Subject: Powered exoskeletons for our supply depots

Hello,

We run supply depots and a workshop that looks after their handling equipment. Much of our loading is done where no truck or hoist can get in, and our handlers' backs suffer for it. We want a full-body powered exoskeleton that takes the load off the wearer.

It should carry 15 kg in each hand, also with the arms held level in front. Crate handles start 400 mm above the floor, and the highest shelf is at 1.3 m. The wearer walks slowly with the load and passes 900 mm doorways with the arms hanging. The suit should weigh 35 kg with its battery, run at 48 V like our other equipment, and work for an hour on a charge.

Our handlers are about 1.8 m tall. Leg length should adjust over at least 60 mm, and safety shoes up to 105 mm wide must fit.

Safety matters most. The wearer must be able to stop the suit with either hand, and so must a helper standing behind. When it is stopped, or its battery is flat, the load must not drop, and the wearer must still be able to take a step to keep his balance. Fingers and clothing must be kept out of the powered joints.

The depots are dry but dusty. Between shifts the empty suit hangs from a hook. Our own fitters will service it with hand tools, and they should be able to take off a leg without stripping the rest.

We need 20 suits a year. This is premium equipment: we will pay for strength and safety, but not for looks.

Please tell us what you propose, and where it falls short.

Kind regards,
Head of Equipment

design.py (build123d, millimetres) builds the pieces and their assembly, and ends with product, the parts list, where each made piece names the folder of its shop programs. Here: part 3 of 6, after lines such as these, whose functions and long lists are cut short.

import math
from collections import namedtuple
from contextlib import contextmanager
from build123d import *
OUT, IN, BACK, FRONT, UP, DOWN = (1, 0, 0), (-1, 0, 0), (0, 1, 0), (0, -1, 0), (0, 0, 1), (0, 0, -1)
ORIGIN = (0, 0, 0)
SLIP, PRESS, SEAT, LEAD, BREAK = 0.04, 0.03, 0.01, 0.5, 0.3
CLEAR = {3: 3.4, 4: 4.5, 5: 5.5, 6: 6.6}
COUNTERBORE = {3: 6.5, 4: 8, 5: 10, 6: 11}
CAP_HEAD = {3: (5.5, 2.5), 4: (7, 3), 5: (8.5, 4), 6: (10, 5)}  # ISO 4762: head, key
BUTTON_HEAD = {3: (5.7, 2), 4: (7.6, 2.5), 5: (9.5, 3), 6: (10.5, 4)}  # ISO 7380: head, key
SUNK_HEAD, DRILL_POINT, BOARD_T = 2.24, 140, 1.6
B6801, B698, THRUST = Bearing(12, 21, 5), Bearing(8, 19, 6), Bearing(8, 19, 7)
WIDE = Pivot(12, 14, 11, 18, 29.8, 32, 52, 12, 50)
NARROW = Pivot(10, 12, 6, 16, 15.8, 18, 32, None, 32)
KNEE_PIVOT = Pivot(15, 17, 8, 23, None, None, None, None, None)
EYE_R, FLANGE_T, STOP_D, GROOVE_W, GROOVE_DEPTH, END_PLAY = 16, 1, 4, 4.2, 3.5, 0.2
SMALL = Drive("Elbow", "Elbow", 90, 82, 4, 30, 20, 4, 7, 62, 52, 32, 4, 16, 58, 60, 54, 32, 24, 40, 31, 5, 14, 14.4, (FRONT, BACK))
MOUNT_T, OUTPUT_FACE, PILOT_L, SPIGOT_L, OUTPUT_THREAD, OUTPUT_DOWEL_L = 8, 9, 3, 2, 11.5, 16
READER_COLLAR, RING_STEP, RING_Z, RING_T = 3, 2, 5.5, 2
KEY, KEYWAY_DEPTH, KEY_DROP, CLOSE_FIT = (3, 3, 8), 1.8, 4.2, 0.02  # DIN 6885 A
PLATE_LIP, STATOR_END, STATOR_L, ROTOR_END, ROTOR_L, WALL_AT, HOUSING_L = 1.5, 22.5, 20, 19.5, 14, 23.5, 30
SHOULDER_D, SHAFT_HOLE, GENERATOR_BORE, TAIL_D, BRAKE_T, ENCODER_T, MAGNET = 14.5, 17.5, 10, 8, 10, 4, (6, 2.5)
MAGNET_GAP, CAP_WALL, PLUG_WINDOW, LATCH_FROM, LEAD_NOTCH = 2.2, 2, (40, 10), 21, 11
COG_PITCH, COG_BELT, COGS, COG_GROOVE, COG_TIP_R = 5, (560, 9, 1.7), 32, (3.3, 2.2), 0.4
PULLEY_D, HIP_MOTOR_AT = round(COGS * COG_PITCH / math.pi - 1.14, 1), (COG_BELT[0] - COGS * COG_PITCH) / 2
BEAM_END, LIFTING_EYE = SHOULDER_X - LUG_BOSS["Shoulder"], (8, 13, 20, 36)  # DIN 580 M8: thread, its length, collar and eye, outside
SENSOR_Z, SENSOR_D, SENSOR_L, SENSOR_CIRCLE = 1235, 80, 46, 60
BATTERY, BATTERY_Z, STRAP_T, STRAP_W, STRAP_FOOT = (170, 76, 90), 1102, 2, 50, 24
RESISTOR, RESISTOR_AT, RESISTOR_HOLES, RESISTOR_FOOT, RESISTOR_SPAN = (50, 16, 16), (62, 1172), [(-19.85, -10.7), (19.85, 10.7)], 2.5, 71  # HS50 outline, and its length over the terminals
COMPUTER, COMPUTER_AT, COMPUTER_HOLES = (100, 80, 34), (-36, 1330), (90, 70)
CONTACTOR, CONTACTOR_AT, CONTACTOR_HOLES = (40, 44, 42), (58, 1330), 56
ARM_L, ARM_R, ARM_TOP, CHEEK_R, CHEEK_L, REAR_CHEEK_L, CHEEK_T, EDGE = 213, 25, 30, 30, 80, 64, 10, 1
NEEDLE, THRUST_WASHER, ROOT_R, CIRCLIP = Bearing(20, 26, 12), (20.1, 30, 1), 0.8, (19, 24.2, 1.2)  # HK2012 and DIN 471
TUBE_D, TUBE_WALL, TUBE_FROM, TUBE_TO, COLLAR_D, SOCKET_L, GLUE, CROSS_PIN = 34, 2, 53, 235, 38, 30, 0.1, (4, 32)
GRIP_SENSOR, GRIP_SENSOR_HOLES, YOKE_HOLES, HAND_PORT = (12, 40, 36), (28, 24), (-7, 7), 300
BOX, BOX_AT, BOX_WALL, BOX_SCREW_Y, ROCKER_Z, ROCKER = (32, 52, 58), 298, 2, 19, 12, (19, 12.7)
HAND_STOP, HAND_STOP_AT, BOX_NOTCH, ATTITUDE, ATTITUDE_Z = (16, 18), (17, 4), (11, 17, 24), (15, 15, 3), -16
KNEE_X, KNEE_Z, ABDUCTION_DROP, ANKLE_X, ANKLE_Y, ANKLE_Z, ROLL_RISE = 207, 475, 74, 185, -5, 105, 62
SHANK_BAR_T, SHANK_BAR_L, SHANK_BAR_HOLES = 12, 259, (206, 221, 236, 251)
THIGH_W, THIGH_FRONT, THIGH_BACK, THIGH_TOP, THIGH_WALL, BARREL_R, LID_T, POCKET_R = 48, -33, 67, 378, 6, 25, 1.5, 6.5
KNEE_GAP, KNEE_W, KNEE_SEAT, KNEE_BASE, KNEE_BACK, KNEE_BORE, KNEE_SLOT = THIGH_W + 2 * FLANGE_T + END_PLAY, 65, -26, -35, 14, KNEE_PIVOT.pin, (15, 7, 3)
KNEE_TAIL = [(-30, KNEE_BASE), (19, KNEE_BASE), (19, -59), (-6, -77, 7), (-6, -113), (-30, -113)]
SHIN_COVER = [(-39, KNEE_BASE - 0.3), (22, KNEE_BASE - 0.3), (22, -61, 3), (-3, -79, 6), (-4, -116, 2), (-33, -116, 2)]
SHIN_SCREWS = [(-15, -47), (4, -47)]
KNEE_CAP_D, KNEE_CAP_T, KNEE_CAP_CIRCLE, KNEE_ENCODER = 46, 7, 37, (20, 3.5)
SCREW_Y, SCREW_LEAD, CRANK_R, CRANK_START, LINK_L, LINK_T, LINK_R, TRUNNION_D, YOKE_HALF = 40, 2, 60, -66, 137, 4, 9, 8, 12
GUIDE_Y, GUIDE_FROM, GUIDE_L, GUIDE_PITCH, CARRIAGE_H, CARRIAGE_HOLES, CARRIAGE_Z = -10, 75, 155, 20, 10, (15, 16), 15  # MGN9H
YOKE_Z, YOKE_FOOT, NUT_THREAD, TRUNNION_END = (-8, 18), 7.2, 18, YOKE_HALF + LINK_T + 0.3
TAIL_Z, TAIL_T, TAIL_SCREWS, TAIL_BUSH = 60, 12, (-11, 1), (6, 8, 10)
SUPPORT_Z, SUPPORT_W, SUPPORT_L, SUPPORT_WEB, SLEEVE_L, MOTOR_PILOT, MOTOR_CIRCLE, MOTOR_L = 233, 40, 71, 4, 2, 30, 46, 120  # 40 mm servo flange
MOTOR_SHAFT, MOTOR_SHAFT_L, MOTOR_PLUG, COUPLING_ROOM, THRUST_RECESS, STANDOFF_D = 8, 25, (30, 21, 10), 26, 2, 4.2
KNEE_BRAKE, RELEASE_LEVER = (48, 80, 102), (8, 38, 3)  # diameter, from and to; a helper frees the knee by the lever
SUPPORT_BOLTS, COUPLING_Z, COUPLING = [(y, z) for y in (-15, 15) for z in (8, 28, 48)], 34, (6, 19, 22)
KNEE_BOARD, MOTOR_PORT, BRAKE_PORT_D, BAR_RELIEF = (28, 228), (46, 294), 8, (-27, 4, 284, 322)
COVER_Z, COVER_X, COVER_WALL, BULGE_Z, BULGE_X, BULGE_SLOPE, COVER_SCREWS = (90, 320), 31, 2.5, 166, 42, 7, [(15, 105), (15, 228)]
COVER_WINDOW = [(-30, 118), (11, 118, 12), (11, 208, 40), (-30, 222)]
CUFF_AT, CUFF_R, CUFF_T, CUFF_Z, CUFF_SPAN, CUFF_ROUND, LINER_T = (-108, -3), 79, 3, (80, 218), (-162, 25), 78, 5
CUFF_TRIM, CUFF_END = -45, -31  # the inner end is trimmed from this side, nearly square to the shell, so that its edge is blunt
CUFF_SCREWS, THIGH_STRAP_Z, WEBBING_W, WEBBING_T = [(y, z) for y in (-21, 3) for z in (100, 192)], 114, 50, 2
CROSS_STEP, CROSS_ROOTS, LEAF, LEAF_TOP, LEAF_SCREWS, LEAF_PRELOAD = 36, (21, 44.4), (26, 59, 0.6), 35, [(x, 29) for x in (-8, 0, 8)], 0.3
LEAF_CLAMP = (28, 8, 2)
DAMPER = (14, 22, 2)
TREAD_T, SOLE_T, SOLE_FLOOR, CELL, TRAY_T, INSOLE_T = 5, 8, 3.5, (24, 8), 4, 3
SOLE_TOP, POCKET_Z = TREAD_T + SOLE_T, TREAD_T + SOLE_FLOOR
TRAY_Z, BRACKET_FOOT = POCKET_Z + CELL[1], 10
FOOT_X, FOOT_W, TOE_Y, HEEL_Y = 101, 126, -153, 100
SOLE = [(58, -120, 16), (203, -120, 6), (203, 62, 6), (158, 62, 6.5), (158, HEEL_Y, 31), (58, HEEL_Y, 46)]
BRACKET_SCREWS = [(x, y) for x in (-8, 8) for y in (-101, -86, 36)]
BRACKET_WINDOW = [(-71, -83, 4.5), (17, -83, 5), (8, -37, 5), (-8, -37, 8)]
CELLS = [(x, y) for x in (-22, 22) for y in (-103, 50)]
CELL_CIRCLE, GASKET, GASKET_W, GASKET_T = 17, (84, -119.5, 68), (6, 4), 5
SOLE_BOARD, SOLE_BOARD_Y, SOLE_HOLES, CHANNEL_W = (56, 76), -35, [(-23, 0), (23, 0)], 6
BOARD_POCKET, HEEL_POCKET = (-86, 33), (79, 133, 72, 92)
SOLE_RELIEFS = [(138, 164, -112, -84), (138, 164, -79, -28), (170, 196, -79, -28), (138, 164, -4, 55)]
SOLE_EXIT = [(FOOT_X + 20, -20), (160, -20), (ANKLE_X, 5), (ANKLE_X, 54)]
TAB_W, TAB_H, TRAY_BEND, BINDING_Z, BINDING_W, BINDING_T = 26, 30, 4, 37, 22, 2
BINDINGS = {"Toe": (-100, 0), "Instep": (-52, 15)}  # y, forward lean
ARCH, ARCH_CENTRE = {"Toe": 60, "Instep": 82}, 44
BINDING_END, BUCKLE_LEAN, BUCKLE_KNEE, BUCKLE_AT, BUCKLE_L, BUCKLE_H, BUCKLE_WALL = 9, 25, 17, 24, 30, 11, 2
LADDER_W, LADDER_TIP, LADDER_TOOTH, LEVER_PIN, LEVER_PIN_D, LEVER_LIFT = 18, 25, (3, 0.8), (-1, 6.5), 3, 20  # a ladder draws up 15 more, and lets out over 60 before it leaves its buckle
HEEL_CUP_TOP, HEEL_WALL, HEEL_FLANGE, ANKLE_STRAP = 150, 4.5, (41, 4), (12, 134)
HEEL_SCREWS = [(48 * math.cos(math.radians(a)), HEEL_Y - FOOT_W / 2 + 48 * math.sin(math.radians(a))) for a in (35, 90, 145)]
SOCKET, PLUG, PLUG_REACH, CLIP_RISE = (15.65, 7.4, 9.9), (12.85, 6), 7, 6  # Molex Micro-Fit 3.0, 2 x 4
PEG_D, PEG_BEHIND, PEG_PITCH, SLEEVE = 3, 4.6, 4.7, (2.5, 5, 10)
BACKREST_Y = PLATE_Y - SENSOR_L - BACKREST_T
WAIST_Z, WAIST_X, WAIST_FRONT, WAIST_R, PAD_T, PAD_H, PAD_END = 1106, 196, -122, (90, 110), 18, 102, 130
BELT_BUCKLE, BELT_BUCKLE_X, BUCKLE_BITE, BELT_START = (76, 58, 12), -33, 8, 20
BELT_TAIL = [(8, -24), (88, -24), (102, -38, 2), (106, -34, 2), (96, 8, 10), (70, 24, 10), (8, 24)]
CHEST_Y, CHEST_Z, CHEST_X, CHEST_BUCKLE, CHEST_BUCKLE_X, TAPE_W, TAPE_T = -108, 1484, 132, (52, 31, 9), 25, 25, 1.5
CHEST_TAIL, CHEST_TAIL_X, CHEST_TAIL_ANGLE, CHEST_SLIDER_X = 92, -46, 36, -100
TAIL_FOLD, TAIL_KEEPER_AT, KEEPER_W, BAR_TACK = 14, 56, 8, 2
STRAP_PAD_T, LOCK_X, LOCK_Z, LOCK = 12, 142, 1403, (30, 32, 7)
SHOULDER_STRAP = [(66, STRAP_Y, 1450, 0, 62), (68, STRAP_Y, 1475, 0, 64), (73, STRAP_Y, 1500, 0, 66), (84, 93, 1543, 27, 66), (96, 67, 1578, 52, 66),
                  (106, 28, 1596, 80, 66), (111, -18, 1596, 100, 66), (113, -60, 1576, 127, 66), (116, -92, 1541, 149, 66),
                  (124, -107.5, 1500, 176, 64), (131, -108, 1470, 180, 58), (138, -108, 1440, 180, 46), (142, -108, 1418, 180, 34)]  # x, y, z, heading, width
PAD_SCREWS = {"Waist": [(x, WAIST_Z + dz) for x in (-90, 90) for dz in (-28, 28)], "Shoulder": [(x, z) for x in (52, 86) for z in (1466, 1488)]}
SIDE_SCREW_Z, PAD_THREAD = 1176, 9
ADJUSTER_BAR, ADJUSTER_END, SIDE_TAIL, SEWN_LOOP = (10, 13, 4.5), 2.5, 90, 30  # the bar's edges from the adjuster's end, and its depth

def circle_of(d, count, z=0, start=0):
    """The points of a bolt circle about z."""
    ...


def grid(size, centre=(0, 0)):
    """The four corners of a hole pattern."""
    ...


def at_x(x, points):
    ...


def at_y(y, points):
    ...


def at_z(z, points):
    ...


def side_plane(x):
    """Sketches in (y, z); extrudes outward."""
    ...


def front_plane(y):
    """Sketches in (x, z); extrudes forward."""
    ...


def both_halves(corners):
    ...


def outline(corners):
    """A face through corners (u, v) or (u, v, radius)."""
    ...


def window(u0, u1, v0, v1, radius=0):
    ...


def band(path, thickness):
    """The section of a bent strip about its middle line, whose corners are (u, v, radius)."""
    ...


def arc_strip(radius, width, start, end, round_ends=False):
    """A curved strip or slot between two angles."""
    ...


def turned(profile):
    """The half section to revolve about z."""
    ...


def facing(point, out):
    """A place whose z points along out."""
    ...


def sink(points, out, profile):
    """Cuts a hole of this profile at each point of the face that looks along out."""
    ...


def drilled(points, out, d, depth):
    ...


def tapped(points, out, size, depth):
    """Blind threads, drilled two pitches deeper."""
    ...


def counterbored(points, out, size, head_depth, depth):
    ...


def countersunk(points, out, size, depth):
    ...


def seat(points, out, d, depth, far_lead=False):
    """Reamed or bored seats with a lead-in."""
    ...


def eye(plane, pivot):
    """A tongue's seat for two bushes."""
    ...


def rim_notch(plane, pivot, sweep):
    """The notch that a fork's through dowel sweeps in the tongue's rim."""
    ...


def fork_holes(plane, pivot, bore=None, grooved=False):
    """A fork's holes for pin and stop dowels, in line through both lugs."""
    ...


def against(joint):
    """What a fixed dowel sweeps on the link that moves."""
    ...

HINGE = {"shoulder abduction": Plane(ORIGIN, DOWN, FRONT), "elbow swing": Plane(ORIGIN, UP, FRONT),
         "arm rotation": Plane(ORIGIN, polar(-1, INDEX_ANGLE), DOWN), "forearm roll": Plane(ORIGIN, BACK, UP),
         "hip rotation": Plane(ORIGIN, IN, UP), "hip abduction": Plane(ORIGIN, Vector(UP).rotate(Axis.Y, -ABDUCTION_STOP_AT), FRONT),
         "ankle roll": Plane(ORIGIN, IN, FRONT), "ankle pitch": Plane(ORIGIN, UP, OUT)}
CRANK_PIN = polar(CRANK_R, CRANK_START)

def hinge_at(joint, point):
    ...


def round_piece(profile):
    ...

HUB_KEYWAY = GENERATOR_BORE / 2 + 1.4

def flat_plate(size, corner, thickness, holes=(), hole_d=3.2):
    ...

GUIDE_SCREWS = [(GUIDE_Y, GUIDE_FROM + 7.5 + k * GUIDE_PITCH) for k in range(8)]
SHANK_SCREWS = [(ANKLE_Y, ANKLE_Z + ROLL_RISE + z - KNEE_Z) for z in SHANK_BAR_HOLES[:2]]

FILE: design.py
def make_knee_block_left():
    half, stem = KNEE_W / 2, ANKLE_X - KNEE_X + SHANK_BAR_T / 2
    with BuildPart() as part:
        with BuildSketch(Plane.YZ):
            add(outline([(-BARREL_R, KNEE_BASE), (KNEE_BACK, KNEE_BASE), (KNEE_BACK, -22, 8.5), (BARREL_R, -10, 24), (BARREL_R, BARREL_R, BARREL_R), (-BARREL_R, BARREL_R, BARREL_R)]))
        extrude(amount=half, both=True)
        with Locations((0, 0, KNEE_SEAT)):
            Box(KNEE_GAP, 4 * BARREL_R, 4 * BARREL_R, align=(Align.CENTER, Align.CENTER, Align.MIN), mode=Mode.SUBTRACT)
        extrude(front_plane(KNEE_BACK) * outline(KNEE_TAIL), KNEE_BACK + BARREL_R, dir=FRONT)
        with BuildSketch(Plane.YZ):  # the crank
            tip, top, low = CRANK_PIN[0] + LINK_R, CRANK_PIN[1] + LINK_R, CRANK_PIN[1] - LINK_R
            add(outline([(0, KNEE_SEAT), (BARREL_R - 2, KNEE_SEAT), (tip, top - 4, 8), (tip, low, 8), (KNEE_BACK, low, POCKET_R), (KNEE_BACK, low - 9), (0, low - 9)]))
        extrude(amount=YOKE_HALF, both=True)
        extrude(Plane.XZ * outline([*KNEE_TAIL[2:5], (KNEE_TAIL[2][0], KNEE_TAIL[4][1])]), CRANK_R, both=True, mode=Mode.SUBTRACT)
        with BuildSketch(side_plane(stem)):
            add(window(ANKLE_Y - 15, ANKLE_Y + 15, -140, KNEE_BASE - 6, POCKET_R))
        extrude(amount=-half, mode=Mode.SUBTRACT)
        seat([(half, 0, 0)], OUT, KNEE_PIVOT.bush_d, KNEE_W, far_lead=True)
        drilled(at_x(half, circle_of(KNEE_CAP_CIRCLE, 3, start=60)), OUT, 3, KNEE_W)
        seat([(YOKE_HALF, *CRANK_PIN)], OUT, TRUNNION_D, 2 * YOKE_HALF, far_lead=True)
        drilled(at_x(stem, SHANK_SCREWS), IN, CLEAR[6], half)
        tapped(at_x(KNEE_TAIL[1][0], SHIN_SCREWS), OUT, 3, 7)
    return part.part


def make_knee_block_right():
    return mirror(make_knee_block_left(), Plane.YZ)


def make_shin_cover_left():
    with BuildPart() as part:
        extrude(front_plane(KNEE_BACK - 2) * outline(SHIN_COVER), KNEE_BACK + BARREL_R + 1, dir=FRONT)
        chamfer(part.faces().sort_by(Axis.Y)[0].edges(), EDGE)
        with BuildSketch(front_plane(KNEE_BACK)):
            add(outline([(-30.3, 0), (KNEE_TAIL[1][0], 0), (KNEE_TAIL[1][0], -59.4), (-5.7, -77.2, 6.5), (-5.7, -113.3), (-30.3, -113.3)]))
        extrude(amount=KNEE_BACK + BARREL_R, mode=Mode.SUBTRACT)
        with BuildSketch(side_plane(ANKLE_X - KNEE_X)):
            add(window(ANKLE_Y - 15.3, KNEE_BACK, -120, KNEE_BASE))
        extrude(amount=SHANK_BAR_T / 2 + 0.3, both=True, mode=Mode.SUBTRACT)
        with BuildSketch(side_plane(-10)):
            add(window(ANKLE_Y - 8, 2 * KNEE_BACK, SHANK_SCREWS[0][1] - 8, SHANK_SCREWS[1][1] + 7, 5))
        extrude(amount=20, mode=Mode.SUBTRACT)
        drilled(at_x(SHIN_COVER[1][0], SHIN_SCREWS), OUT, CLEAR[3], 5)
    return part.part


def make_shin_cover_right():
    return mirror(make_shin_cover_left(), Plane.YZ)


def make_thigh_cover_left():
    (low, top), front, back = COVER_Z, THIGH_FRONT - COVER_WALL, THIGH_BACK + COVER_WALL
    with BuildPart() as part:
        for wall, mode in ((0, Mode.ADD), (COVER_WALL - 0.1, Mode.SUBTRACT)):
            with BuildSketch(Plane.XY.offset(low)):
                add(outline([(-THIGH_W / 2, front + wall), (COVER_X - wall, front + wall, 4 - wall), (COVER_X - wall, back - wall, 4 - wall), (-THIGH_W / 2, back - wall)]))
            extrude(amount=top - low, mode=mode)
            for x, inset in ((COVER_X - 3, 1 + wall), (BULGE_X - min(wall, 2), 1 + wall + BULGE_SLOPE)):
                with BuildSketch(side_plane(x)):
                    add(window(front + inset, back - inset, BULGE_Z + inset, top - inset, 16 - inset))
            loft(mode=mode)
        extrude(front_plane(0) * outline(COVER_WINDOW), THIGH_W, dir=FRONT, mode=Mode.SUBTRACT)
        with BuildSketch(side_plane(BULGE_X)):  # bares the plug's latch
            add(window(KNEE_BOARD[0] + LATCH_FROM, back + 4, KNEE_BOARD[1] - PLUG_WINDOW[0] / 2, KNEE_BOARD[1] + PLUG_WINDOW[0] / 2, 2))
        extrude(amount=COVER_X - BULGE_X - LEAD, mode=Mode.SUBTRACT)
        drilled(at_y(front, COVER_SCREWS), FRONT, CLEAR[3], back - front)
    return part.part


def make_thigh_cover_right():
    return mirror(make_thigh_cover_left(), Plane.YZ)


CUFF_PAD_X, CUFF_GRIP = -THIGH_W / 2 - CUFF_AT[0], 7


def make_thigh_cuff_left():
    low, top = CUFF_Z
    with BuildPart() as part:
        extrude(Plane.XY.offset(low) * arc_strip(CUFF_R - CUFF_T / 2, CUFF_T, *CUFF_SPAN), top - low, dir=UP)
        with BuildSketch(Plane.XZ.rotated((0, 0, CUFF_TRIM))):
            add(window(-CUFF_R, CUFF_R, low, top))
            add(outline([(CUFF_END, low, CUFF_ROUND), (CUFF_R, low), (CUFF_R, top), (CUFF_END, top, 8)]), mode=Mode.SUBTRACT)
        extrude(amount=2 * CUFF_R, mode=Mode.SUBTRACT)
        for z0, z1 in ((low + 8, THIGH_STRAP_Z - 1), (THIGH_STRAP_Z + WEBBING_W + 1, top - 8)):
            with BuildSketch(Plane.XY.offset(z0)):
                add(window(CUFF_R / 2, CUFF_PAD_X, -27, 15, 2))
                Circle(CUFF_R - 1, mode=Mode.SUBTRACT)
            extrude(amount=z1 - z0)
        with Locations((CUFF_PAD_X, GUIDE_Y - CUFF_AT[1], low)):  # clears the guide rail's screws
            Box(3, 5, top - low, align=(Align.CENTER, Align.CENTER, Align.MIN), mode=Mode.SUBTRACT)
        counterbored([(CUFF_PAD_X - 20, y - CUFF_AT[1], z) for y, z in CUFF_SCREWS], IN, 4, 20 - CUFF_GRIP, 20)
    return part.part


def make_thigh_cuff_right():
    return mirror(make_thigh_cuff_left(), Plane.YZ)


LINER = (CUFF_R - CUFF_T - LINER_T / 2, LINER_T, 120, 104)  # radius, thickness, degrees, height
THIGH_STRAP = (CUFF_R + WEBBING_T / 2, WEBBING_T, 356, WEBBING_W)
STRAP_TAB = (CUFF_R + 1.5 * WEBBING_T, WEBBING_T, 76, WEBBING_W)  # hook tape, sewn to one end of the strap and pressed on the other


def rolled_strip(radius, thickness, degrees, height):
    with BuildPart() as part:
        extrude(arc_strip(radius, thickness, -degrees / 2, degrees / 2), height)
    return part.part


def make_cuff_liner():
    return rolled_strip(*LINER)


def make_strap_tab():
    return rolled_strip(*STRAP_TAB)


def make_thigh_strap():
    return rolled_strip(*THIGH_STRAP)


# ---------------------------------------------------------------- ankle and foot

def make_ankle_cross():
    with BuildPart() as part:
        with BuildSketch(Plane.XZ):
            add(outline(both_halves([(EYE_R, CROSS_STEP), (EYE_R, ROLL_RISE + EYE_R, EYE_R)])))
        extrude(amount=WIDE.fork / 2, both=True)
        with BuildSketch(Plane.YZ):
            add(outline(both_halves([(EYE_R, -EYE_R, EYE_R), (EYE_R, CROSS_STEP)])))
        extrude(amount=NARROW.fork / 2, both=True)
        extrude(Plane.YZ * window(-WIDE.gap / 2, WIDE.gap / 2, CROSS_ROOTS[1], 2 * ROLL_RISE, 4.2), EYE_R, both=True, mode=Mode.SUBTRACT)
        extrude(Plane.XZ * window(-NARROW.gap / 2, NARROW.gap / 2, -2 * EYE_R, CROSS_ROOTS[0], 4.2), EYE_R, both=True, mode=Mode.SUBTRACT)
        fork_holes(hinge_at("ankle roll", (0, 0, ROLL_RISE)), WIDE, grooved=True)
        fork_holes(HINGE["ankle pitch"], NARROW)
        for way in (FRONT, BACK):
            tapped(at_y(way[1] * EYE_R, LEAF_SCREWS), way, 3, 8.5)
    return part.part


def make_ankle_spring():
    return flat_plate(LEAF[:2], 2, LEAF[2], [(x, z - LEAF_TOP + LEAF[1] / 2) for x, z in LEAF_SCREWS], CLEAR[3])


def make_spring_clamp():
    return flat_plate(LEAF_CLAMP[:2], 2, LEAF_CLAMP[2], [(x, 0) for x, _ in LEAF_SCREWS], CLEAR[3])


def make_ankle_damper():
    return flat_plate(DAMPER[:2], 1, DAMPER[2])

def make_foot_bracket():
    base, neck = SOLE_TOP - ANKLE_Z, EYE_R + LEAF_PRELOAD
    lug = base + BRACKET_FOOT
    with BuildPart() as part:
        with BuildSketch(Plane.YZ):
            add(outline([(-108, base), (44, base), (44, lug, 2), (25, lug, 4.5), (neck, -32, 20), (neck, -20), (EYE_R - 0.2, -16), (EYE_R - 0.2, EYE_R - 0.2, EYE_R - 0.2),
                         (0.2 - EYE_R, EYE_R - 0.2, EYE_R - 0.2), (0.2 - EYE_R, -16), (-neck, -20), (-neck, -33, 8), (-72, -72, 4), (-76, lug, 4.5), (-108, lug, 2)]))
            add(outline(BRACKET_WINDOW), mode=Mode.SUBTRACT)
        extrude(amount=NARROW.fork / 2, both=True)
        for hand in (-1, 1):
            extrude(side_plane(hand * NARROW.tongue / 2) * window(-30, 30, -EYE_R - 2, 30), EYE_R, dir=(hand, 0, 0), mode=Mode.SUBTRACT)
        eye(HINGE["ankle pitch"], NARROW)
        rim_notch(HINGE["ankle pitch"], NARROW, against("ankle pitch"))
        drilled(at_z(lug, BRACKET_SCREWS), UP, CLEAR[4], BRACKET_FOOT)
    return part.part


CELL_SCREWS = [(FOOT_X + x + dx, y + dy) for x, y in CELLS for dx, dy, _ in circle_of(CELL_CIRCLE, 3, start=90)]


def make_sole_plate_left():
    runs = [((FOOT_X + x, y), (FOOT_X + x, SOLE_BOARD_Y)) for x, y in CELLS] + list(zip(SOLE_EXIT, SOLE_EXIT[1:]))
    with BuildPart() as part:
        extrude(outline(SOLE), SOLE_T)
        with BuildSketch(Plane.XY.offset(SOLE_FLOOR)):
            add(window(FOOT_X - SOLE_BOARD[0] / 2 - 4, FOOT_X + SOLE_BOARD[0] / 2 + 4, *BOARD_POCKET, POCKET_R))
            add(window(*HEEL_POCKET, POCKET_R))
            with Locations(*[(FOOT_X + x, y) for x, y in CELLS]):
                Circle((CELL[0] + GLUE) / 2)
            for a, b in runs:
                with Locations((Vector(a) + Vector(b)) / 2):
                    SlotCenterToCenter(math.dist(a, b), CHANNEL_W, rotation=math.degrees(math.atan2(b[1] - a[1], b[0] - a[0])))
        extrude(amount=SOLE_T, mode=Mode.SUBTRACT)
        extrude([window(*sides, POCKET_R) for sides in SOLE_RELIEFS], SOLE_FLOOR, mode=Mode.SUBTRACT)
        drilled([(ANKLE_X + x, ANKLE_Y + y, 0) for x, y in BRACKET_SCREWS], DOWN, 4, SOLE_T)
        drilled([(FOOT_X + x, SOLE_BOARD_Y + y, 0) for x, y in SOLE_HOLES], DOWN, 3, SOLE_FLOOR)
        countersunk(at_z(0, CELL_SCREWS), DOWN, 3, SOLE_FLOOR)
    return part.part


def make_sole_plate_right():
    return mirror(make_sole_plate_left(), Plane.YZ)


def make_sole_gasket():
    (width, toe, heel), (side, end) = GASKET, GASKET_W
    with BuildPart() as part:  # closed-cell foam round cells and board; the lead's channel is filled with silicone
        with BuildSketch():
            add(window(-width / 2, width / 2, toe, heel, 16))
            add(window(side - width / 2, width / 2 - side, toe + end, heel - end, 10), mode=Mode.SUBTRACT)
        extrude(amount=GASKET_T)
    return part.part


def make_tread():
    with BuildPart() as part:
        extrude(outline(SOLE), TREAD_T / 2, both=True)
    return part.part


TRAY = both_halves([((FOOT_W - TRAY_T) / 2, TAB_H), ((FOOT_W - TRAY_T) / 2, TRAY_T / 2, TRAY_BEND + TRAY_T / 2)])
TRAY_HALF = FOOT_W / 2 - TRAY_T - TRAY_BEND - 1


def make_foot_tray():
    with BuildPart() as part:
        extrude(window(-TRAY_HALF, TRAY_HALF, TOE_Y + 3, HEEL_Y - 3, TRAY_HALF - 2), TRAY_T)
        for y, _ in BINDINGS.values():
            extrude(front_plane(y) * band(TRAY, TRAY_T), TAB_W / 2, both=True)
        fillet(part.edges().filter_by(Axis.X).group_by(Axis.Z)[-1], 5)
        drilled([(FOOT_W / 2, y, BINDING_Z - TRAY_Z) for y, _ in BINDINGS.values()], OUT, 4, FOOT_W)
        countersunk(at_z(TRAY_T, CELLS), UP, 3, TRAY_T)
        drilled(at_z(TRAY_T, HEEL_SCREWS), UP, 4, TRAY_T)
    return part.part


def make_insole():
    heel = HEEL_FLANGE[0] - 1
    with BuildPart() as part:
        extrude(outline(both_halves([(TRAY_HALF - 1, TOE_Y + 4, 44), (TRAY_HALF - 1, -50, 40), (heel, -10, 40), (heel, HEEL_Y - FOOT_W / 2 + heel, heel)])), INSOLE_T)
        drilled(at_z(INSOLE_T, CELLS), UP, 8, INSOLE_T)  # the tray's screws come out through these
    return part.part


def make_heel_cup():
    half, front, top = FOOT_W / 2, ANKLE_STRAP[0] - 12, HEEL_CUP_TOP - TRAY_Z - TRAY_T
    with BuildPart() as part:
        for r, z, mode in ((half, 0, Mode.ADD), (half - HEEL_WALL, HEEL_FLANGE[1], Mode.SUBTRACT), (HEEL_FLANGE[0], 0, Mode.SUBTRACT)):
            with BuildSketch(Plane.XY.offset(z)):
                add(outline(both_halves([(r, front), (r, HEEL_Y - half + r, r)])))
            extrude(amount=top, mode=mode)
        extrude(Plane.YZ * window(-40, 50, 32, top - 34, 20), FOOT_W, both=True, mode=Mode.SUBTRACT)  # room for the ankle bones
        drilled(at_z(HEEL_FLANGE[1], HEEL_SCREWS), UP, CLEAR[4], HEEL_FLANGE[1])
        drilled([(half, ANKLE_STRAP[0], ANKLE_STRAP[1] - TRAY_Z - TRAY_T)], OUT, 5, FOOT_W)
    return part.part


# ---------------------------------------------------------------- harness

BELT_Y, TAPE_Y = WAIST_FRONT - WEBBING_T / 2, CHEST_Y - STRAP_PAD_T / 2 - 1.5 * TAPE_T + 0.3


def belt_path(hand):
    x = hand * (WAIST_X + WEBBING_T / 2)
    return [(x, BELT_START), (x, BELT_Y, WAIST_R[1] + WEBBING_T / 2), (BELT_BUCKLE_X + hand * (BELT_BUCKLE[0] / 2 - BUCKLE_BITE), BELT_Y)]


def bent_strip(path, thickness, width):
    with BuildPart() as part:
        extrude(band(path, thickness), width / 2, both=True)
    return part.part


def make_belt_left():
    return bent_strip(belt_path(1), WEBBING_T, WEBBING_W)


def make_belt_right():
    return bent_strip(belt_path(-1), WEBBING_T, WEBBING_W)


def make_belt_tail():
    with BuildPart() as part:
        extrude(outline(BELT_TAIL), WEBBING_T)
    return part.part


WRAP_R, WRAP_RISE, WRAP_BACK = 1.5 * TAPE_T, ADJUSTER_BAR[2] + TAPE_T, TAPE_T + GLUE


def wrap(tail):
    """Webbing goes into an adjuster, round its bar, and back out on top of itself under the gripping edge: (how far in, how far forward)."""
    far = ADJUSTER_BAR[1] + TAPE_T / 2
    return [(far, 0, WRAP_R), (far, WRAP_RISE, WRAP_R), (ADJUSTER_BAR[0] - TAPE_T, WRAP_RISE, WRAP_R), (ADJUSTER_END + 1, WRAP_BACK, WRAP_R), (-tail, WRAP_BACK)]


SIDE_Y = CHEST_Y + WRAP_RISE / 2
SIDE_STRAP = [(BACKREST_Y - TAPE_T / 2, 1162), (BACKREST_Y - TAPE_T / 2, 1205, 12), (SIDE_Y, 1350, 60),
              *((SIDE_Y - rise, LOCK_Z - LOCK[0] / 2 + run, *r) for run, rise, *r in wrap(SIDE_TAIL))]


def make_side_strap():
    with BuildPart() as part:
        extrude(band(SIDE_STRAP, TAPE_T), TAPE_W / 2, both=True)
        drilled([(BACKREST_Y, SIDE_SCREW_Z, 0)], OUT, CLEAR[4], TAPE_T)
    return part.part


def chest_path(hand, tail):
    return [(hand * CHEST_X, 0), *((CHEST_BUCKLE_X + hand * (CHEST_BUCKLE[0] / 2 - run), -rise, *r) for run, rise, *r in wrap(tail))]


CHEST_LEFT, CHEST_RIGHT = chest_path(1, SEWN_LOOP), chest_path(-1, CHEST_BUCKLE_X - CHEST_BUCKLE[0] / 2 - CHEST_TAIL_X)
FOLD_SLANT = math.radians(CHEST_TAIL_ANGLE / 2)
FOLD_PLACE, FOLD_CLIMB = Pos(CHEST_TAIL_X, -WRAP_BACK - WRAP_R) * Rot(Y=180 + CHEST_TAIL_ANGLE / 2), math.pi * WRAP_R * math.tan(FOLD_SLANT)
TAIL_PLACE = Pos((FOLD_PLACE * Pos(0, -WRAP_R, FOLD_CLIMB)).position) * Rot(X=90) * Rot(Z=-CHEST_TAIL_ANGLE)


def make_chest_strap_left():
    return bent_strip(CHEST_LEFT, TAPE_T, TAPE_W)  # its end is sewn back on itself


def make_chest_strap_right():
    """One length of webbing: its free end comes back out of the buckle, and is folded down aslant."""
    half, skew = TAPE_W / 2, TAPE_W / 2 * math.tan(FOLD_SLANT)
    with BuildPart() as part:
        extrude(band([*CHEST_RIGHT[:-1], (CHEST_TAIL_X - half, -WRAP_BACK)], TAPE_T), half, both=True)
        with Locations(FOLD_PLACE):
            Box(TAPE_W, 2 * WRAP_R + WRAP_BACK, 2 * TAPE_W, align=(Align.MIN, Align.CENTER, Align.CENTER), mode=Mode.SUBTRACT)
        section = Plane.YZ * window(WRAP_R - TAPE_T / 2, WRAP_R + TAPE_T / 2, -math.hypot(half, skew), math.hypot(half, skew))
        loft([FOLD_PLACE * Pos(Z=FOLD_CLIMB * turn / 180) * Rot(Z=-turn) * section for turn in range(0, 181, 20)])
        extrude(TAIL_PLACE * outline([(skew, -half), (CHEST_TAIL, -half), (CHEST_TAIL, half), (-skew, half)]), TAPE_T / 2, both=True)
    return part.part


def make_tail_fold():
    with BuildPart() as part:
        extrude(window(CHEST_TAIL - TAIL_FOLD, CHEST_TAIL, -TAPE_W / 2, TAPE_W / 2, 1), TAPE_T / 2, both=True)
    return part.part


# ---------------------------------------------------------------- bought parts


def socket_head(profile, key, top, depth):
    with BuildPart() as part:
        revolve(profile, Axis.Z)
        with BuildSketch(Plane.XY.offset(top)):
            RegularPolygon(key / 2, 6, major_radius=False)
        extrude(amount=-depth, mode=Mode.SUBTRACT)
    return part.part


def make_cap_screw(d, length):
    head, key = CAP_HEAD[d]
    return socket_head(turned([(0, d), (head, d, d / 10), (head, 0), (d, 0), (d, -length, d / 10), (0, -length)]), key, d, 0.55 * d)


def make_button_screw(d, length):
    (head, key), top = BUTTON_HEAD[d], 0.55 * d
    return socket_head(turned([(0, top), (1.25 * key, top), (0.9 * head, 0.4 * top), (head, 0.15 * top), (head, 0), (d, 0), (d, -length, d / 10), (0, -length)]), key, top, 0.6 * top)


def make_sunk_screw(d, length):
    head = SUNK_HEAD * d
    return socket_head(turned([(0, 0), (head, 0), (d, (d - head) / 2), (d, -length, d / 10), (0, -length)]), BUTTON_HEAD[d][1], 0, 0.44 * d)


def make_set_screw(d, length):
    return socket_head(turned([(0, 0), (d, 0), (d, -length, d / 10), (0, -length)]), d / 2, 0, d)


def make_dowel(d, length):
    return round_piece([(0, 0), (d, 0, min(d, length) / 10), (d, length, min(d, length) / 10), (0, length)])


def make_pull_dowel(d, length):
    return round_piece([(0, 0), (d, 0, d / 10), (d, length, d / 10), (d / 2, length), (d / 2, length - 6), (0, length - 6)])


def make_key():
    with BuildPart() as part:
        with BuildSketch(Plane.XZ):
            SlotOverall(KEY[2], KEY[0], rotation=90)
        extrude(amount=-KEY[1])
    return part.part


def make_lead_sleeve():
    bore, side, length = SLEEVE
    with BuildPart() as part:
        with BuildSketch(Plane.YZ):
            Rectangle(side, side)
            Circle(bore / 2, mode=Mode.SUBTRACT)
        extrude(amount=-length)
    return part.part


def make_thrust_washer():
    bore, d, thickness = THRUST_WASHER
    return round_piece([(bore, 0), (d, 0), (d, thickness), (bore, thickness, ROOT_R)])


def make_circlip():
    groove, d, thickness = CIRCLIP
    with BuildPart() as part:
        with BuildSketch():
            Circle(d / 2)
            with Locations((-2.5, d / 2 - 0.6), (2.5, d / 2 - 0.6)):
                Circle(2)
                Circle(1, mode=Mode.SUBTRACT)
            Circle(groove / 2, mode=Mode.SUBTRACT)
            Rectangle(1.2, d, align=(Align.CENTER, Align.MIN), mode=Mode.SUBTRACT)
        extrude(amount=thickness)
    return part.part


PLUNGER_STEM = 3


def make_plunger_body(p):
    with BuildPart() as part:
        revolve(turned([(0, 0), (p.thread, 0, LEAD), (p.thread, -p.length), (0, -p.length)]), Axis.Z)
        with BuildSketch(Plane.XY.offset(-p.length)):
            RegularPolygon(p.flats / 2, 6, major_radius=False)
        extrude(amount=-p.hex_h)
        drilled([ORIGIN], UP, p.pin, p.guide + p.stroke)
        drilled([ORIGIN], UP, PLUNGER_STEM, p.length + p.hex_h)
    return part.part


def make_plunger_pin(p):
    pin, stem, neck = p.pin - SLIP, PLUNGER_STEM - SLIP, -p.length - p.hex_h
    return round_piece([(0, p.stroke), (pin, p.stroke, LEAD), (pin, -p.guide), (stem, -p.guide), (stem, neck), (p.flats, neck),
                        (p.flats, neck - p.knob_l / 2), (p.knob_d, neck - p.knob_l + 5), (p.knob_d, neck - p.knob_l, 2), (0, neck - p.knob_l)])


def make_lifting_eye():
    thread, length, collar, outside = LIFTING_EYE
    with BuildPart() as part:
        revolve(turned([(0, 6), (collar - 6, 6), (collar, 3), (collar, 0), (thread, 0), (thread, -length, EDGE), (0, -length)]), Axis.Z)
        with Locations(Location((0, 0, outside / 2 + 1), (90, 0, 0))):
            Torus((outside + collar) / 4, (outside - collar) / 4)
    return part.part


def make_ring(bore, d, length, edge=0.0):
    return round_piece([(bore, 0, edge), (d, 0, edge), (d, length, edge), (bore, length, edge)])


def make_inner_ring(b):
    race = b.bore + 0.32 * (b.d - b.bore)
    return round_piece([(b.bore, 0, BREAK), (race, 0), (race, b.width), (b.bore, b.width, BREAK)])


def make_outer_ring(b):
    race = b.bore + 0.32 * (b.d - b.bore) + 0.5
    return round_piece([(race, 0), (b.d, 0, BREAK), (b.d, b.width, BREAK), (race, b.width)])


def make_shaft_washer():
    return round_piece([(THRUST.bore, 3.45), (THRUST.d - 0.3, 3.45), (THRUST.d - 0.3, THRUST.width, BREAK), (THRUST.bore, THRUST.width, BREAK)])


def make_insert():
    return make_ring(4, 5, -4)


def make_bush(p):
    return round_piece([(p.pin, FLANGE_T, BREAK), (p.flange_d, FLANGE_T), (p.flange_d, 0), (p.bush_d + PRESS, 0), (p.bush_d + PRESS, -p.bush_l, BREAK), (p.pin, -p.bush_l)])


def make_e_clip(groove, d, thickness):
    with BuildPart() as part:
        with BuildSketch():
            Circle(d / 2)
            Circle(groove / 2, mode=Mode.SUBTRACT)
            Rectangle(d, 0.85 * groove, align=(Align.MIN, Align.CENTER), mode=Mode.SUBTRACT)
        extrude(amount=thickness)
    return part.part


def make_nut(d, flats, height):
    with BuildPart() as part:
        with BuildSketch():
            RegularPolygon(flats / 2, 6, major_radius=False)
            Circle(d / 2, mode=Mode.SUBTRACT)
        extrude(amount=height)
    return part.part


def make_reducer_case(d):
    bore, collar, top = d.output_d + 0.1, d.output_d + READER_COLLAR, PILOT_L + RING_T
    with BuildPart() as part:
        revolve(turned([(bore, top), (collar, top, BREAK), (collar, PILOT_L), (d.pilot_d - SLIP, PILOT_L, BREAK), (d.pilot_d - SLIP, 0), (d.flange_d, 0, LEAD),
                        (d.flange_d, -d.case_t, LEAD), (d.plate_d, -d.case_t), (d.plate_d, PLATE_LIP - d.case_t), (bore, PLATE_LIP - d.case_t)]), Axis.Z)
        drilled(circle_of(d.bolt_circle, 6, start=30), UP, CLEAR[d.bolt], d.case_t)
    return part.part


def make_reducer_output(d):
    step_d = d.output_d - RING_STEP
    with BuildPart() as part:
        revolve(turned([(d.centre_d, OUTPUT_FACE, LEAD), (step_d, OUTPUT_FACE, LEAD), (step_d, RING_Z), (d.output_d, RING_Z), (d.output_d, 2 - d.case_t),
                        (d.output_d - 3, 2 - d.case_t), (d.output_d - 3, -3), (d.centre_d, -3)]), Axis.Z)
        drilled(circle_of(d.output_circle, 6, OUTPUT_FACE), UP, d.output_bolt, OUTPUT_THREAD)
        drilled(circle_of(d.output_circle, 2, OUTPUT_FACE, 90), UP, d.dowel_d - SEAT, OUTPUT_DOWEL_L / 2)
    return part.part


def make_wave_generator(d):
    with BuildPart() as part:
        revolve(turned([(GENERATOR_BORE, 1), (15, 1), (15, -3.5), (d.output_d - 3.2, -3.5), (d.output_d - 3.2, 2 - d.case_t), (GENERATOR_BORE, 2 - d.case_t)]), Axis.Z)
        extrude(window(-KEY[0] / 2, KEY[0] / 2, 0, HUB_KEYWAY), d.case_t, both=True, mode=Mode.SUBTRACT)
    return part.part


def make_timing_belt():
    with BuildPart() as part:
        with BuildSketch(Pos(Y=HIP_MOTOR_AT / 2)):
            SlotCenterToCenter(HIP_MOTOR_AT, PULLEY_D + 2 * COG_BELT[2], rotation=90)
            SlotCenterToCenter(HIP_MOTOR_AT, PULLEY_D, rotation=90, mode=Mode.SUBTRACT)
        extrude(amount=COG_BELT[1] / 2, both=True)
    return part.part


def make_stator(d):
    iron, coil = d.stator_d - SLIP, d.stator_bore + 3
    return round_piece([(coil, 0), (iron, 0, BREAK), (iron, STATOR_L - 3), (d.stator_d - 3, STATOR_L - 3), (d.stator_d - 3, STATOR_L, 1), (coil, STATOR_L, 1),
                        (coil, STATOR_L - 3), (d.stator_bore, STATOR_L - 3), (d.stator_bore, 3), (coil, 3)])


def make_brake(d):
    with BuildPart() as part:
        revolve(turned([(16.2, 0), (d.brake_d, 0, LEAD), (d.brake_d, -BRAKE_T, LEAD), (16.2, -BRAKE_T)]), Axis.Z)
        drilled(circle_of(d.brake_circle, 3, start=90), UP, CLEAR[3], BRAKE_T)
    return part.part


def make_motor_encoder():
    with BuildPart() as part:
        revolve(turned([(0, -2.6), (20, -2.6), (20, 0), (SMALL.brake_d, 0), (SMALL.brake_d, -ENCODER_T), (0, -ENCODER_T)]), Axis.Z)
        countersunk(circle_of(SMALL.brake_circle, 3, -ENCODER_T, 90), DOWN, 3, ENCODER_T)
    return part.part


def make_knee_motor():
    brake_d, start, end = KNEE_BRAKE
    with BuildPart() as part:
        with BuildSketch():
            RectangleRounded(SUPPORT_W, SUPPORT_W, 2)
        extrude(amount=5)
        revolve(turned([(0, -2), (MOTOR_PILOT - SLIP, -2, BREAK), (MOTOR_PILOT - SLIP, 1), (39, 1), (39, start), (brake_d, start, EDGE), (brake_d, end, EDGE), (36, end),
                        (36, MOTOR_L, 1), (0, MOTOR_L)]), Axis.Z)
        with Locations((0, 0, (start + end) / 2)):
            Box(*RELEASE_LEVER, align=(Align.CENTER, Align.MIN, Align.CENTER))
        with Locations((0, 0, MOTOR_PLUG[2] + 5)):
            Box(*MOTOR_PLUG, align=(Align.CENTER, Align.MAX, Align.CENTER))
        drilled(circle_of(MOTOR_CIRCLE, 4, MOTOR_L, 45), UP, COUNTERBORE[3], MOTOR_L - 5)
        drilled(circle_of(MOTOR_CIRCLE, 4, 5, 45), UP, CLEAR[3], 5)
        drilled([(0, 0, -2)], DOWN, MOTOR_SHAFT + 0.1, 32.1)
    return part.part


def make_coupling():
    bore, d, length = COUPLING
    return round_piece([(bore, 0, LEAD), (d, 0, LEAD), (d, length, LEAD), (MOTOR_SHAFT, length, LEAD), (MOTOR_SHAFT, length / 2), (bore, length / 2)])


def make_ball_screw():
    tail, neck = TAIL_Z + 1 - SUPPORT_Z, TAIL_Z + TAIL_T + 2 - SUPPORT_Z
    return round_piece([(0, tail), (TAIL_BUSH[0] - SLIP, tail, LEAD), (TAIL_BUSH[0] - SLIP, neck), (12, neck, LEAD), (12, 0, LEAD), (B698.bore + SEAT / 2, 0),
                        (B698.bore + SEAT / 2, B698.width), (B698.bore, B698.width + SLEEVE_L), (B698.bore, 32, LEAD), (COUPLING[0], 32), (COUPLING[0], 44, LEAD), (0, 44)])


def make_ball_nut():
    return round_piece([(12.1, -10), (NUT_THREAD, -10, LEAD), (NUT_THREAD, 0), (23, 0), (23, 28, LEAD), (12.1, 28)])


def make_guide_rail():
    with BuildPart() as part:
        with BuildSketch():
            add(outline([(0, -4.5), (6.5, -4.5), (6.5, 4.5), (0, 4.5)]))
            with Locations((4.5, -4.5), (4.5, 4.5)):
                Circle(1, mode=Mode.SUBTRACT)
        extrude(amount=GUIDE_L)
        sink([(6.5, 0, z - GUIDE_FROM) for _, z in GUIDE_SCREWS], OUT, [(0, 0), (6, 0), (6, -3.5), (3.5, -3.5), (3.5, -6.5), (0, -6.5)])
    return part.part


def make_guide_carriage():
    with BuildPart() as part:
        with BuildSketch():
            add(window(2, CARRIAGE_H, -10, 10))
            add(window(0, 6.6, -4.55, 4.55), mode=Mode.SUBTRACT)
            with Locations((4.5, -4.5), (4.5, 4.5)):
                Circle(0.95)
        extrude(amount=20, both=True)
        drilled(at_x(CARRIAGE_H, grid(CARRIAGE_HOLES)), OUT, 3, 3.3)
    return part.part


def make_back_sensor():
    with BuildPart() as part:
        revolve(turned([(0, 0), (SENSOR_D, 0, EDGE), (SENSOR_D, 28), (SENSOR_D - 6, 28), (SENSOR_D - 6, SENSOR_L, EDGE), (0, SENSOR_L)]), Axis.Z)
        drilled(circle_of(SENSOR_CIRCLE, 4, 0, 45), DOWN, 4, 10)
        drilled(circle_of(SENSOR_CIRCLE, 4, SENSOR_L, 45), UP, 4, 10)
    return part.part


def make_grip_sensor():
    with BuildPart() as part:
        with BuildSketch(Plane.YZ):
            RectangleRounded(*GRIP_SENSOR[1:], 3)
        extrude(amount=-GRIP_SENSOR[0])
        drilled(at_x(0, grid(GRIP_SENSOR_HOLES)), OUT, 4, 9)
        drilled([(-GRIP_SENSOR[0], y, 0) for y in YOKE_HOLES], IN, 5, 9)
    return part.part


def make_load_cell():
    d, height = CELL
    with BuildPart() as part:
        revolve(turned([(0, 0), (d, 0, LEAD), (d, height - 1.5, LEAD), (10, height - 1.5), (10, height), (3, height), (3, 1.5), (0, 1.5)]), Axis.Z)
        drilled(circle_of(CELL_CIRCLE, 3, start=90), DOWN, 3, 5)
    return part.part


def make_battery():
    with BuildPart() as part:
        Box(*BATTERY, align=(Align.CENTER, Align.MIN, Align.CENTER))
        fillet(part.edges(), 4)
    return part.part


def make_computer():
    width, height, depth = COMPUTER
    with BuildPart() as part:
        with BuildSketch():
            RectangleRounded(width, height, 4)
        extrude(amount=4)
        Box(width - 20, height - 4, depth, align=(Align.CENTER, Align.CENTER, Align.MIN))
        with BuildSketch(Plane.XY.offset(depth)):
            for k in range(8):
                add(arc_strip(20, 20, 45 * k, 45 * k + 35))
        extrude(amount=-6, mode=Mode.SUBTRACT)
        drilled(at_z(4, grid(COMPUTER_HOLES)), UP, CLEAR[3], 4)
    return part.part


def make_contactor():
    with BuildPart() as part:
        with BuildSketch():
            SlotCenterToCenter(CONTACTOR_HOLES, 12, rotation=90)
        extrude(amount=4)
        with BuildSketch():
            RectangleRounded(*CONTACTOR[:2], 5)
        extrude(amount=CONTACTOR[2])
        drilled([(0, k * CONTACTOR_HOLES / 2, 4) for k in (-1, 1)], UP, CLEAR[4], 4)
    return part.part


def make_brake_resistor():
    with BuildPart() as part:
        Box(*RESISTOR, align=(Align.CENTER, Align.CENTER, Align.MIN))
        chamfer(part.edges().filter_by(Axis.X).group_by(Axis.Z)[-1], 3)
        for d, length in ((6, RESISTOR[0] + 4), (2.5, RESISTOR_SPAN)):
            with Locations((0, 0, RESISTOR[2] / 2)):
                Cylinder(d / 2, length, rotation=(0, 90, 0))
        with Locations(*RESISTOR_HOLES):
            Box(10, 8, RESISTOR_FOOT, align=(Align.CENTER, Align.CENTER, Align.MIN))
        drilled(at_z(RESISTOR[2], RESISTOR_HOLES), UP, COUNTERBORE[3], RESISTOR[2] - RESISTOR_FOOT)
        drilled(at_z(RESISTOR_FOOT, RESISTOR_HOLES), UP, 3.2, RESISTOR_FOOT)
    return part.part


def make_attitude_sensor():
    return flat_plate(ATTITUDE[:2], 1, ATTITUDE[2])


def make_panel_unit(d, depth, head):
    """A round switch or socket whose barrel takes a nut behind the panel."""
    return round_piece([(0, -depth), (d - 2, -depth), (d - 2, -10), (d, -10), (d, 0), (d + 6, 0), (d + 6, 3, EDGE), *head])


def make_rocker():
    with BuildPart() as part:
        Box(21, 15, 2, align=(Align.CENTER, Align.CENTER, Align.MIN))
        Box(*ROCKER, 11, align=(Align.CENTER, Align.CENTER, Align.MAX))
        extrude(Plane.XZ * outline([(-8.3, 2), (8.3, 2), (8.3, 5.1), (-8.3, 3.1)]), 5, both=True)
        with GridLocations(7, 0, 2, 1):
            Box(0.8, 4.8, 17.1, align=(Align.CENTER, Align.CENTER, Align.MAX))
    return part.part


def make_socket(size=SOCKET, key=PLUG):
    """The mouth is at z = 0 and looks along z; the latch's barb is on +y."""
    width, height, depth = size
    with BuildPart() as part:
        Box(width, height, depth, align=(Align.CENTER, Align.CENTER, Align.MAX))
        extrude(plug_key(key, 0.05), -PLUG_REACH, mode=Mode.SUBTRACT)
        extrude(Plane.YZ * outline([(height / 2, -1), (height / 2 + 0.5, -2.5), (height / 2, -2.5)]), 1, both=True)
    return part.part


def plug_key(key, play):
    x, y = key[0] / 2 + play, key[1] / 2 + play
    return outline(both_halves([(x - 1, -y), (x, 1 - y), (x, y)]))


def make_plug(size=SOCKET, key=PLUG):
    top = size[1] / 2
    with BuildPart() as part:
        Box(key[0], size[1] - 0.4, PLUG_REACH, align=(Align.CENTER, Align.CENTER, Align.MIN))
        extrude(plug_key(key, 0), -PLUG_REACH)
        latch = [(top - 1, 3), (top + 0.55, 3), (top + 0.55, -2.55), (top + 0.05, -2.55), (top + 1.3, -4.5), (top + 1.3, 5), (top - 1, 5)]
        extrude(Plane.YZ * outline(latch), 1.7, both=True)
    return part.part


def make_cable_clip():
    with BuildPart() as part:
        with BuildSketch():
            RectangleRounded(10, 14, 1.5)
        extrude(amount=1.5)
        with BuildSketch(Plane.XZ):
            add(outline(both_halves([(4.4, 0), (4.4, CLIP_RISE + 4.4, 4.4)])))
            with Locations((0, CLIP_RISE)):
                Circle(3.2, mode=Mode.SUBTRACT)
        extrude(amount=2, both=True)
    return part.part


def make_grommet(size, wall):
    bore, neck, d = size
    return round_piece([(bore, 2), (d, 2, EDGE), (d, 0), (neck, 0), (neck, -wall), (d - 2, -wall), (neck, -wall - 2), (bore, -wall - 2)])


BINDING_HALF = (FOOT_W + BINDING_T) / 2
BUCKLE_PLANE = Plane(Plane.XZ.location * Pos(-BINDING_HALF, BUCKLE_KNEE) * Rot(Z=90 - BUCKLE_LEAN) * Pos(X=BUCKLE_AT))  # x runs up the ladder, y points away from the foot


def on_slope(under, along=None, height=None):
    """A point of a binding's inner slope, so far under the ladder's middle: along from the buckle, or at a height."""
    start, way = BUCKLE_PLANE.from_local_coords((0, -under)), BUCKLE_PLANE.x_dir
    x, _, z = start + way * (along if height is None else (height - start.Z) / way.Z)
    return x, z


def make_binding(height):
    """The strap over the foot: screwed on at the outer side, with the buckle on its free end."""
    under = BINDING_T + BUCKLE_WALL
    path = [(BINDING_HALF, -BINDING_END), (BINDING_HALF, height, 50), (*on_slope(under, height=height), height - ARCH_CENTRE), on_slope(under, -BUCKLE_L / 2)]
    with BuildPart() as part:
        extrude(Plane.XZ * band(path, BINDING_T), BINDING_W / 2, both=True)
        drilled([(FOOT_W, 0, 0)], OUT, CLEAR[4], FOOT_W)
    return part.part


def make_ladder(height):
    """The toothed strap: screwed on at the inner side, it runs through the buckle and ends free over the foot."""
    over, (pitch, depth) = BINDING_T + BUCKLE_WALL, LADDER_TOOTH
    path = [(-BINDING_HALF, -BINDING_END), (-BINDING_HALF, BUCKLE_KNEE, 12), (*on_slope(0, height=height + over), height + over - ARCH_CENTRE), (LADDER_TIP, height + over)]
    section = Plane.XZ * band(path, BINDING_T)
    back = Wire(section.edges().filter_by(lambda e: e.length > BINDING_T + 0.1).group_by(lambda e: section.is_inside(e @ 0.5 + (LEAD, 0, -LEAD)))[-1])
    sense = math.copysign(1, (back @ 1).X - (back @ 0).X)
    pawl = back.param_at_point(BUCKLE_PLANE.from_local_coords((0, BINDING_T / 2)))
    places = [t for k in range(-7, 30) if 0 < (t := pawl + sense * k * pitch / back.length) < 1 and (back @ t).X < LADDER_TIP - 2 * pitch]
    with BuildPart() as part:
        extrude(section, LADDER_W / 2, both=True)
        notch = outline([(0, 1), (0, 0), (pitch - 1, -depth), (pitch - 1, 1)])
        extrude([Plane(back @ t, sense * (back % t), FRONT).offset(2 - LADDER_W / 2) * notch for t in places], LADDER_W - 4, dir=FRONT, mode=Mode.SUBTRACT)
        drilled([(-FOOT_W, 0, 0)], IN, CLEAR[4], FOOT_W)
    return part.part


def make_ratchet_buckle():
    floor, half = -BINDING_T / 2, BUCKLE_L / 2
    with BuildPart() as part:
        extrude(outline(both_halves([(half, floor - BUCKLE_WALL), (half, BUCKLE_H / 2, 3), (half / 3, BUCKLE_H, 6)])), BINDING_W / 2, both=True)
        extrude(window(-half, half, floor, BUCKLE_H), LADDER_W / 2 + END_PLAY, both=True, mode=Mode.SUBTRACT)
        with Locations(LEVER_PIN):
            Cylinder(LEVER_PIN_D / 2, BINDING_W)
        nose = 3 * LADDER_TOOTH[0] - 1 - LEVER_PIN[0]
        extrude(Pos(*LEVER_PIN) * Rot(Z=LEVER_LIFT) * window(nose, nose + BUCKLE_WALL, -LEVER_PIN[1], -LEVER_PIN_D), BINDING_W / 2, both=True)  # stops the lifted pawl
    return part.part


def make_buckle_lever():
    """Its pawl is sprung into the ladder's teeth; pressed at the other end, it lets the ladder run out."""
    (pitch, depth), top = LADDER_TOOTH, BINDING_T / 2
    with BuildPart() as part:
        with BuildSketch():
            add(outline([(2 * pitch, top), (3 * pitch - 1, top - depth), (3 * pitch - 1, 7, 2), (2, BUCKLE_H, 4), (-BUCKLE_L / 2 - 2, BUCKLE_H + 4, 1), (-BUCKLE_L / 2 - 2, BUCKLE_H + 1),
                         (-7, 8, 4), (-4, 3, 2)]))
            with Locations(LEVER_PIN):
                Circle((LEVER_PIN_D + GLUE) / 2, mode=Mode.SUBTRACT)
        extrude(amount=LADDER_W / 2, both=True)
        for hand in (-1, 1):
            extrude(Plane.XY.offset(hand * LADDER_W / 2) * window(0, BUCKLE_L, 0, top + LEAD), 2.5, both=True, mode=Mode.SUBTRACT)
    return part.part


def make_buckle(size, width, thickness):
    """A side-release buckle, with a mouth for the webbing at each end."""
    length, height, depth = size
    with BuildPart() as part:
        with BuildSketch():
            RectangleRounded(length, height, 3)
            with GridLocations(0, height, 1, 2):
                SlotOverall(length / 3, height / 6, mode=Mode.SUBTRACT)
            with GridLocations(length - 2 * BUCKLE_BITE - 7, 0, 2, 1):
                Rectangle(3, width, mode=Mode.SUBTRACT)
        extrude(amount=depth / 2, both=True)
        with GridLocations(length, 0, 2, 1):
            Box(2 * BUCKLE_BITE, width + 1, thickness, mode=Mode.SUBTRACT)
    return part.part


def make_adjuster(size, ends):
    """A ladder lock, with a bar and a gripping edge at one end, or a side-release buckle with them at both."""
    (length, height, depth), (near, far, bar) = size, ADJUSTER_BAR
    edge = WRAP_BACK - bar / 2
    way = outline([(0, -depth), (far + 3, -depth), (far + 3, depth), (ADJUSTER_END, depth), (ADJUSTER_END, edge), (0, edge)]) - window(near, far, -bar / 2, bar / 2, TAPE_T)
    with BuildPart() as part:
        with BuildSketch():
            RectangleRounded(length, height, 3)
            with GridLocations(0, height, 1, 2):
                SlotOverall(length / 3, height / 12 * len(ends), mode=Mode.SUBTRACT)
        extrude(amount=depth / 2, both=True)
        for turn in (0, 180):
            mouth = way if turn in ends else window(0, BUCKLE_BITE, -TAPE_T / 2, TAPE_T / 2)
            extrude(Rot(Z=turn) * Pos(X=-length / 2) * (Plane.XZ * mouth), (TAPE_W + LEAD) / 2, both=True, mode=Mode.SUBTRACT)
    return part.part


def make_strap_slider():
    with BuildPart() as part:
        with BuildSketch(Plane.XY.offset(-TAPE_T)):
            RectangleRounded(16, TAPE_W + 7, 3)
            with GridLocations(7, 0, 2, 1):
                Rectangle(3, TAPE_W + 1, mode=Mode.SUBTRACT)
        extrude(amount=5)
        Box(16, TAPE_W + 1, TAPE_T, mode=Mode.SUBTRACT)
    return part.part


def make_strap_keeper():
    with BuildPart() as part:
        with BuildSketch(Plane.YZ):
            RectangleRounded(TAPE_W + 3, TAPE_T + 3, 1.5)
            Rectangle(TAPE_W, TAPE_T, mode=Mode.SUBTRACT)
        extrude(amount=KEEPER_W / 2, both=True)
    return part.part


def make_d_ring():
    with BuildPart() as part:
        with BuildSketch():
            add(outline(both_halves([(16, -10, 2), (16, 12, 15)])))
            add(outline(both_halves([(12, -6, 1), (12, 8, 11)])), mode=Mode.SUBTRACT)
        extrude(amount=4)
    return part.part


def strap_station(row, hand=1):
    """Across the shoulder strap: x is its width, y points away from the wearer, z runs along it."""
    x, y, z, heading, _ = row
    return Plane((hand * x, y, z), OUT, (0, -math.sin(math.radians(heading)), math.cos(math.radians(heading))))

def make_shoulder_pad(hand):
    with BuildPart() as part:
        for row in SHOULDER_STRAP:
            with BuildSketch(strap_station(row, hand)):
                RectangleRounded(row[4], STRAP_PAD_T, 5)
        loft()
        drilled([(hand * x, BACKREST_Y + 1, z) for x, z in PAD_SCREWS["Shoulder"]], BACK, 4, PAD_THREAD + 1)
    return part.part


def make_shoulder_webbing(hand):
    with BuildPart() as part:
        for row in SHOULDER_STRAP[3:]:
            with BuildSketch(strap_station(row, hand)):
                with Locations((0, (STRAP_PAD_T + TAPE_T) / 2 - 0.2)):
                    Rectangle(0.58 * row[4], TAPE_T)
        loft()
        for row in SHOULDER_STRAP[-4:-1]:
            with BuildSketch(strap_station(row, hand)):
                with Locations((0, STRAP_PAD_T / 2 + TAPE_T)):
                    Rectangle(row[4], TAPE_T)
            extrude(amount=BAR_TACK / 2, both=True, mode=Mode.SUBTRACT)
    return part.part


def make_waist_pad():
    half = PAD_T / 2
    path = both_halves([(WAIST_X - WAIST_R[1] - 1, WAIST_FRONT + half), (WAIST_X - half, WAIST_FRONT + half, WAIST_R[1] - half), (WAIST_X - half, BACKREST_Y - half, WAIST_R[0] - half)])
    with BuildPart() as part:
        extrude(band(path, PAD_T), PAD_H / 2, both=True)
        fillet([e for e in part.edges() if abs(e.center().Z) > 1 and abs(e.length - PAD_T) > 0.1], 7)
        with BuildSketch(Plane.XZ):
            Rectangle(2 * PAD_END + 70, 2 * PAD_H)
            with GridLocations(2 * PAD_END + WAIST_X, 0, 2, 1):
                RectangleRounded(WAIST_X, PAD_H + 4, 36, mode=Mode.SUBTRACT)
        extrude(amount=WAIST_X, mode=Mode.SUBTRACT)
        drilled(at_y(BACKREST_Y, [(x, z - WAIST_Z) for x, z in PAD_SCREWS["Waist"]]), BACK, 4, PAD_THREAD)
    return part.part


# ---------------------------------------------------------------- putting it together

# Cap screws are class 12.9, the others 10.9. They, the set screws and the lock nuts go in with thread locker, and the tube's cross pins with retaining compound
PLACES, BODIES, JOINS, JOINTS, STOPS, COUPLES, LOOPS, DRIVES, TOOLS, BENDS, CABLES, ORDER = {}, {"torso": []}, [], [], [], [], [], [], [], [], [], []
BENCH = [ORDER]


class Frame:
    """Where a link stands, and on which body; hand -1 mirrors it to the right side."""

    def __init__(self, body, place=Location(), hand=1):
        self.body, self.place, self.hand = body, place, hand

    def __mul__(self, move):
        return Frame(self.body, self.place * move, self.hand)

    def on(self, body):
        return Frame(body, self.place, self.hand)

    def point(self, p=ORIGIN):
        x, y, z = (self.place * Pos(*p)).position
        return [round(self.hand * x, 6), round(y, 6), round(z, 6)]

    def way(self, v):
        x, y, z = ((self.place * Pos(*v)).position - self.place.position).normalized()
        return [round(self.hand * x, 9), round(y, 9), round(z, 9)]

    def rigid(self, even="x"):
        """The place of a piece that is its own mirror image along that axis."""
        x, z = (Vector(self.way(v)) * (self.hand if axis == even else 1) for axis, v in (("x", OUT), ("z", UP)))
        return Frame(self.body, Location(Plane(self.point(), x, z)))


def copy_of(piece, frame, even="x"):
    PLACES.setdefault(piece, []).append(frame.rigid(even).place)
    name = f"{piece}-{len(PLACES[piece])}"
    BODIES.setdefault(frame.body, []).append(name)
    return name


def step(names, way=None, travel=60, **how):
    BENCH[-1].append({"put": names, **({"from": way, "travel": travel} if way else {}), **how})


def put(piece, frame, way=None, travel=60, join=None, even="x", **how):
    name = copy_of(piece, frame, even)
    step([name], way and frame.way(way), travel, **how)
    if join:
        JOINS.append([name, *join])
    return name


def put_each(piece, frame, points, out, travel=50, join=None):
    """Screws, dowels and spacers: one at each point, all from the same side."""
    names = [copy_of(piece, frame * facing(p, out)) for p in points]
    step(names, frame.way(out), travel)
    JOINS.extend([name, *join] for name in names if join)
    return names


@contextmanager
def group(name, frame, way, travel=120):
    """What is built aside, and then comes in along way."""
    BENCH.append([])
    yield
    steps = BENCH.pop()
    BENCH[-1].append({"group": name, "steps": steps})
    step(["@" + name], frame.way(way), travel)


def put_bearing(size, frame, shaft_body, way, travel=60):
    """Gives its inner and its outer ring."""
    inner, outer = copy_of(f"Bearing {size} inner ring", frame.on(shaft_body)), copy_of(f"Bearing {size} outer ring", frame)
    step([inner, outer], frame.way(way), travel)
    return inner, outer
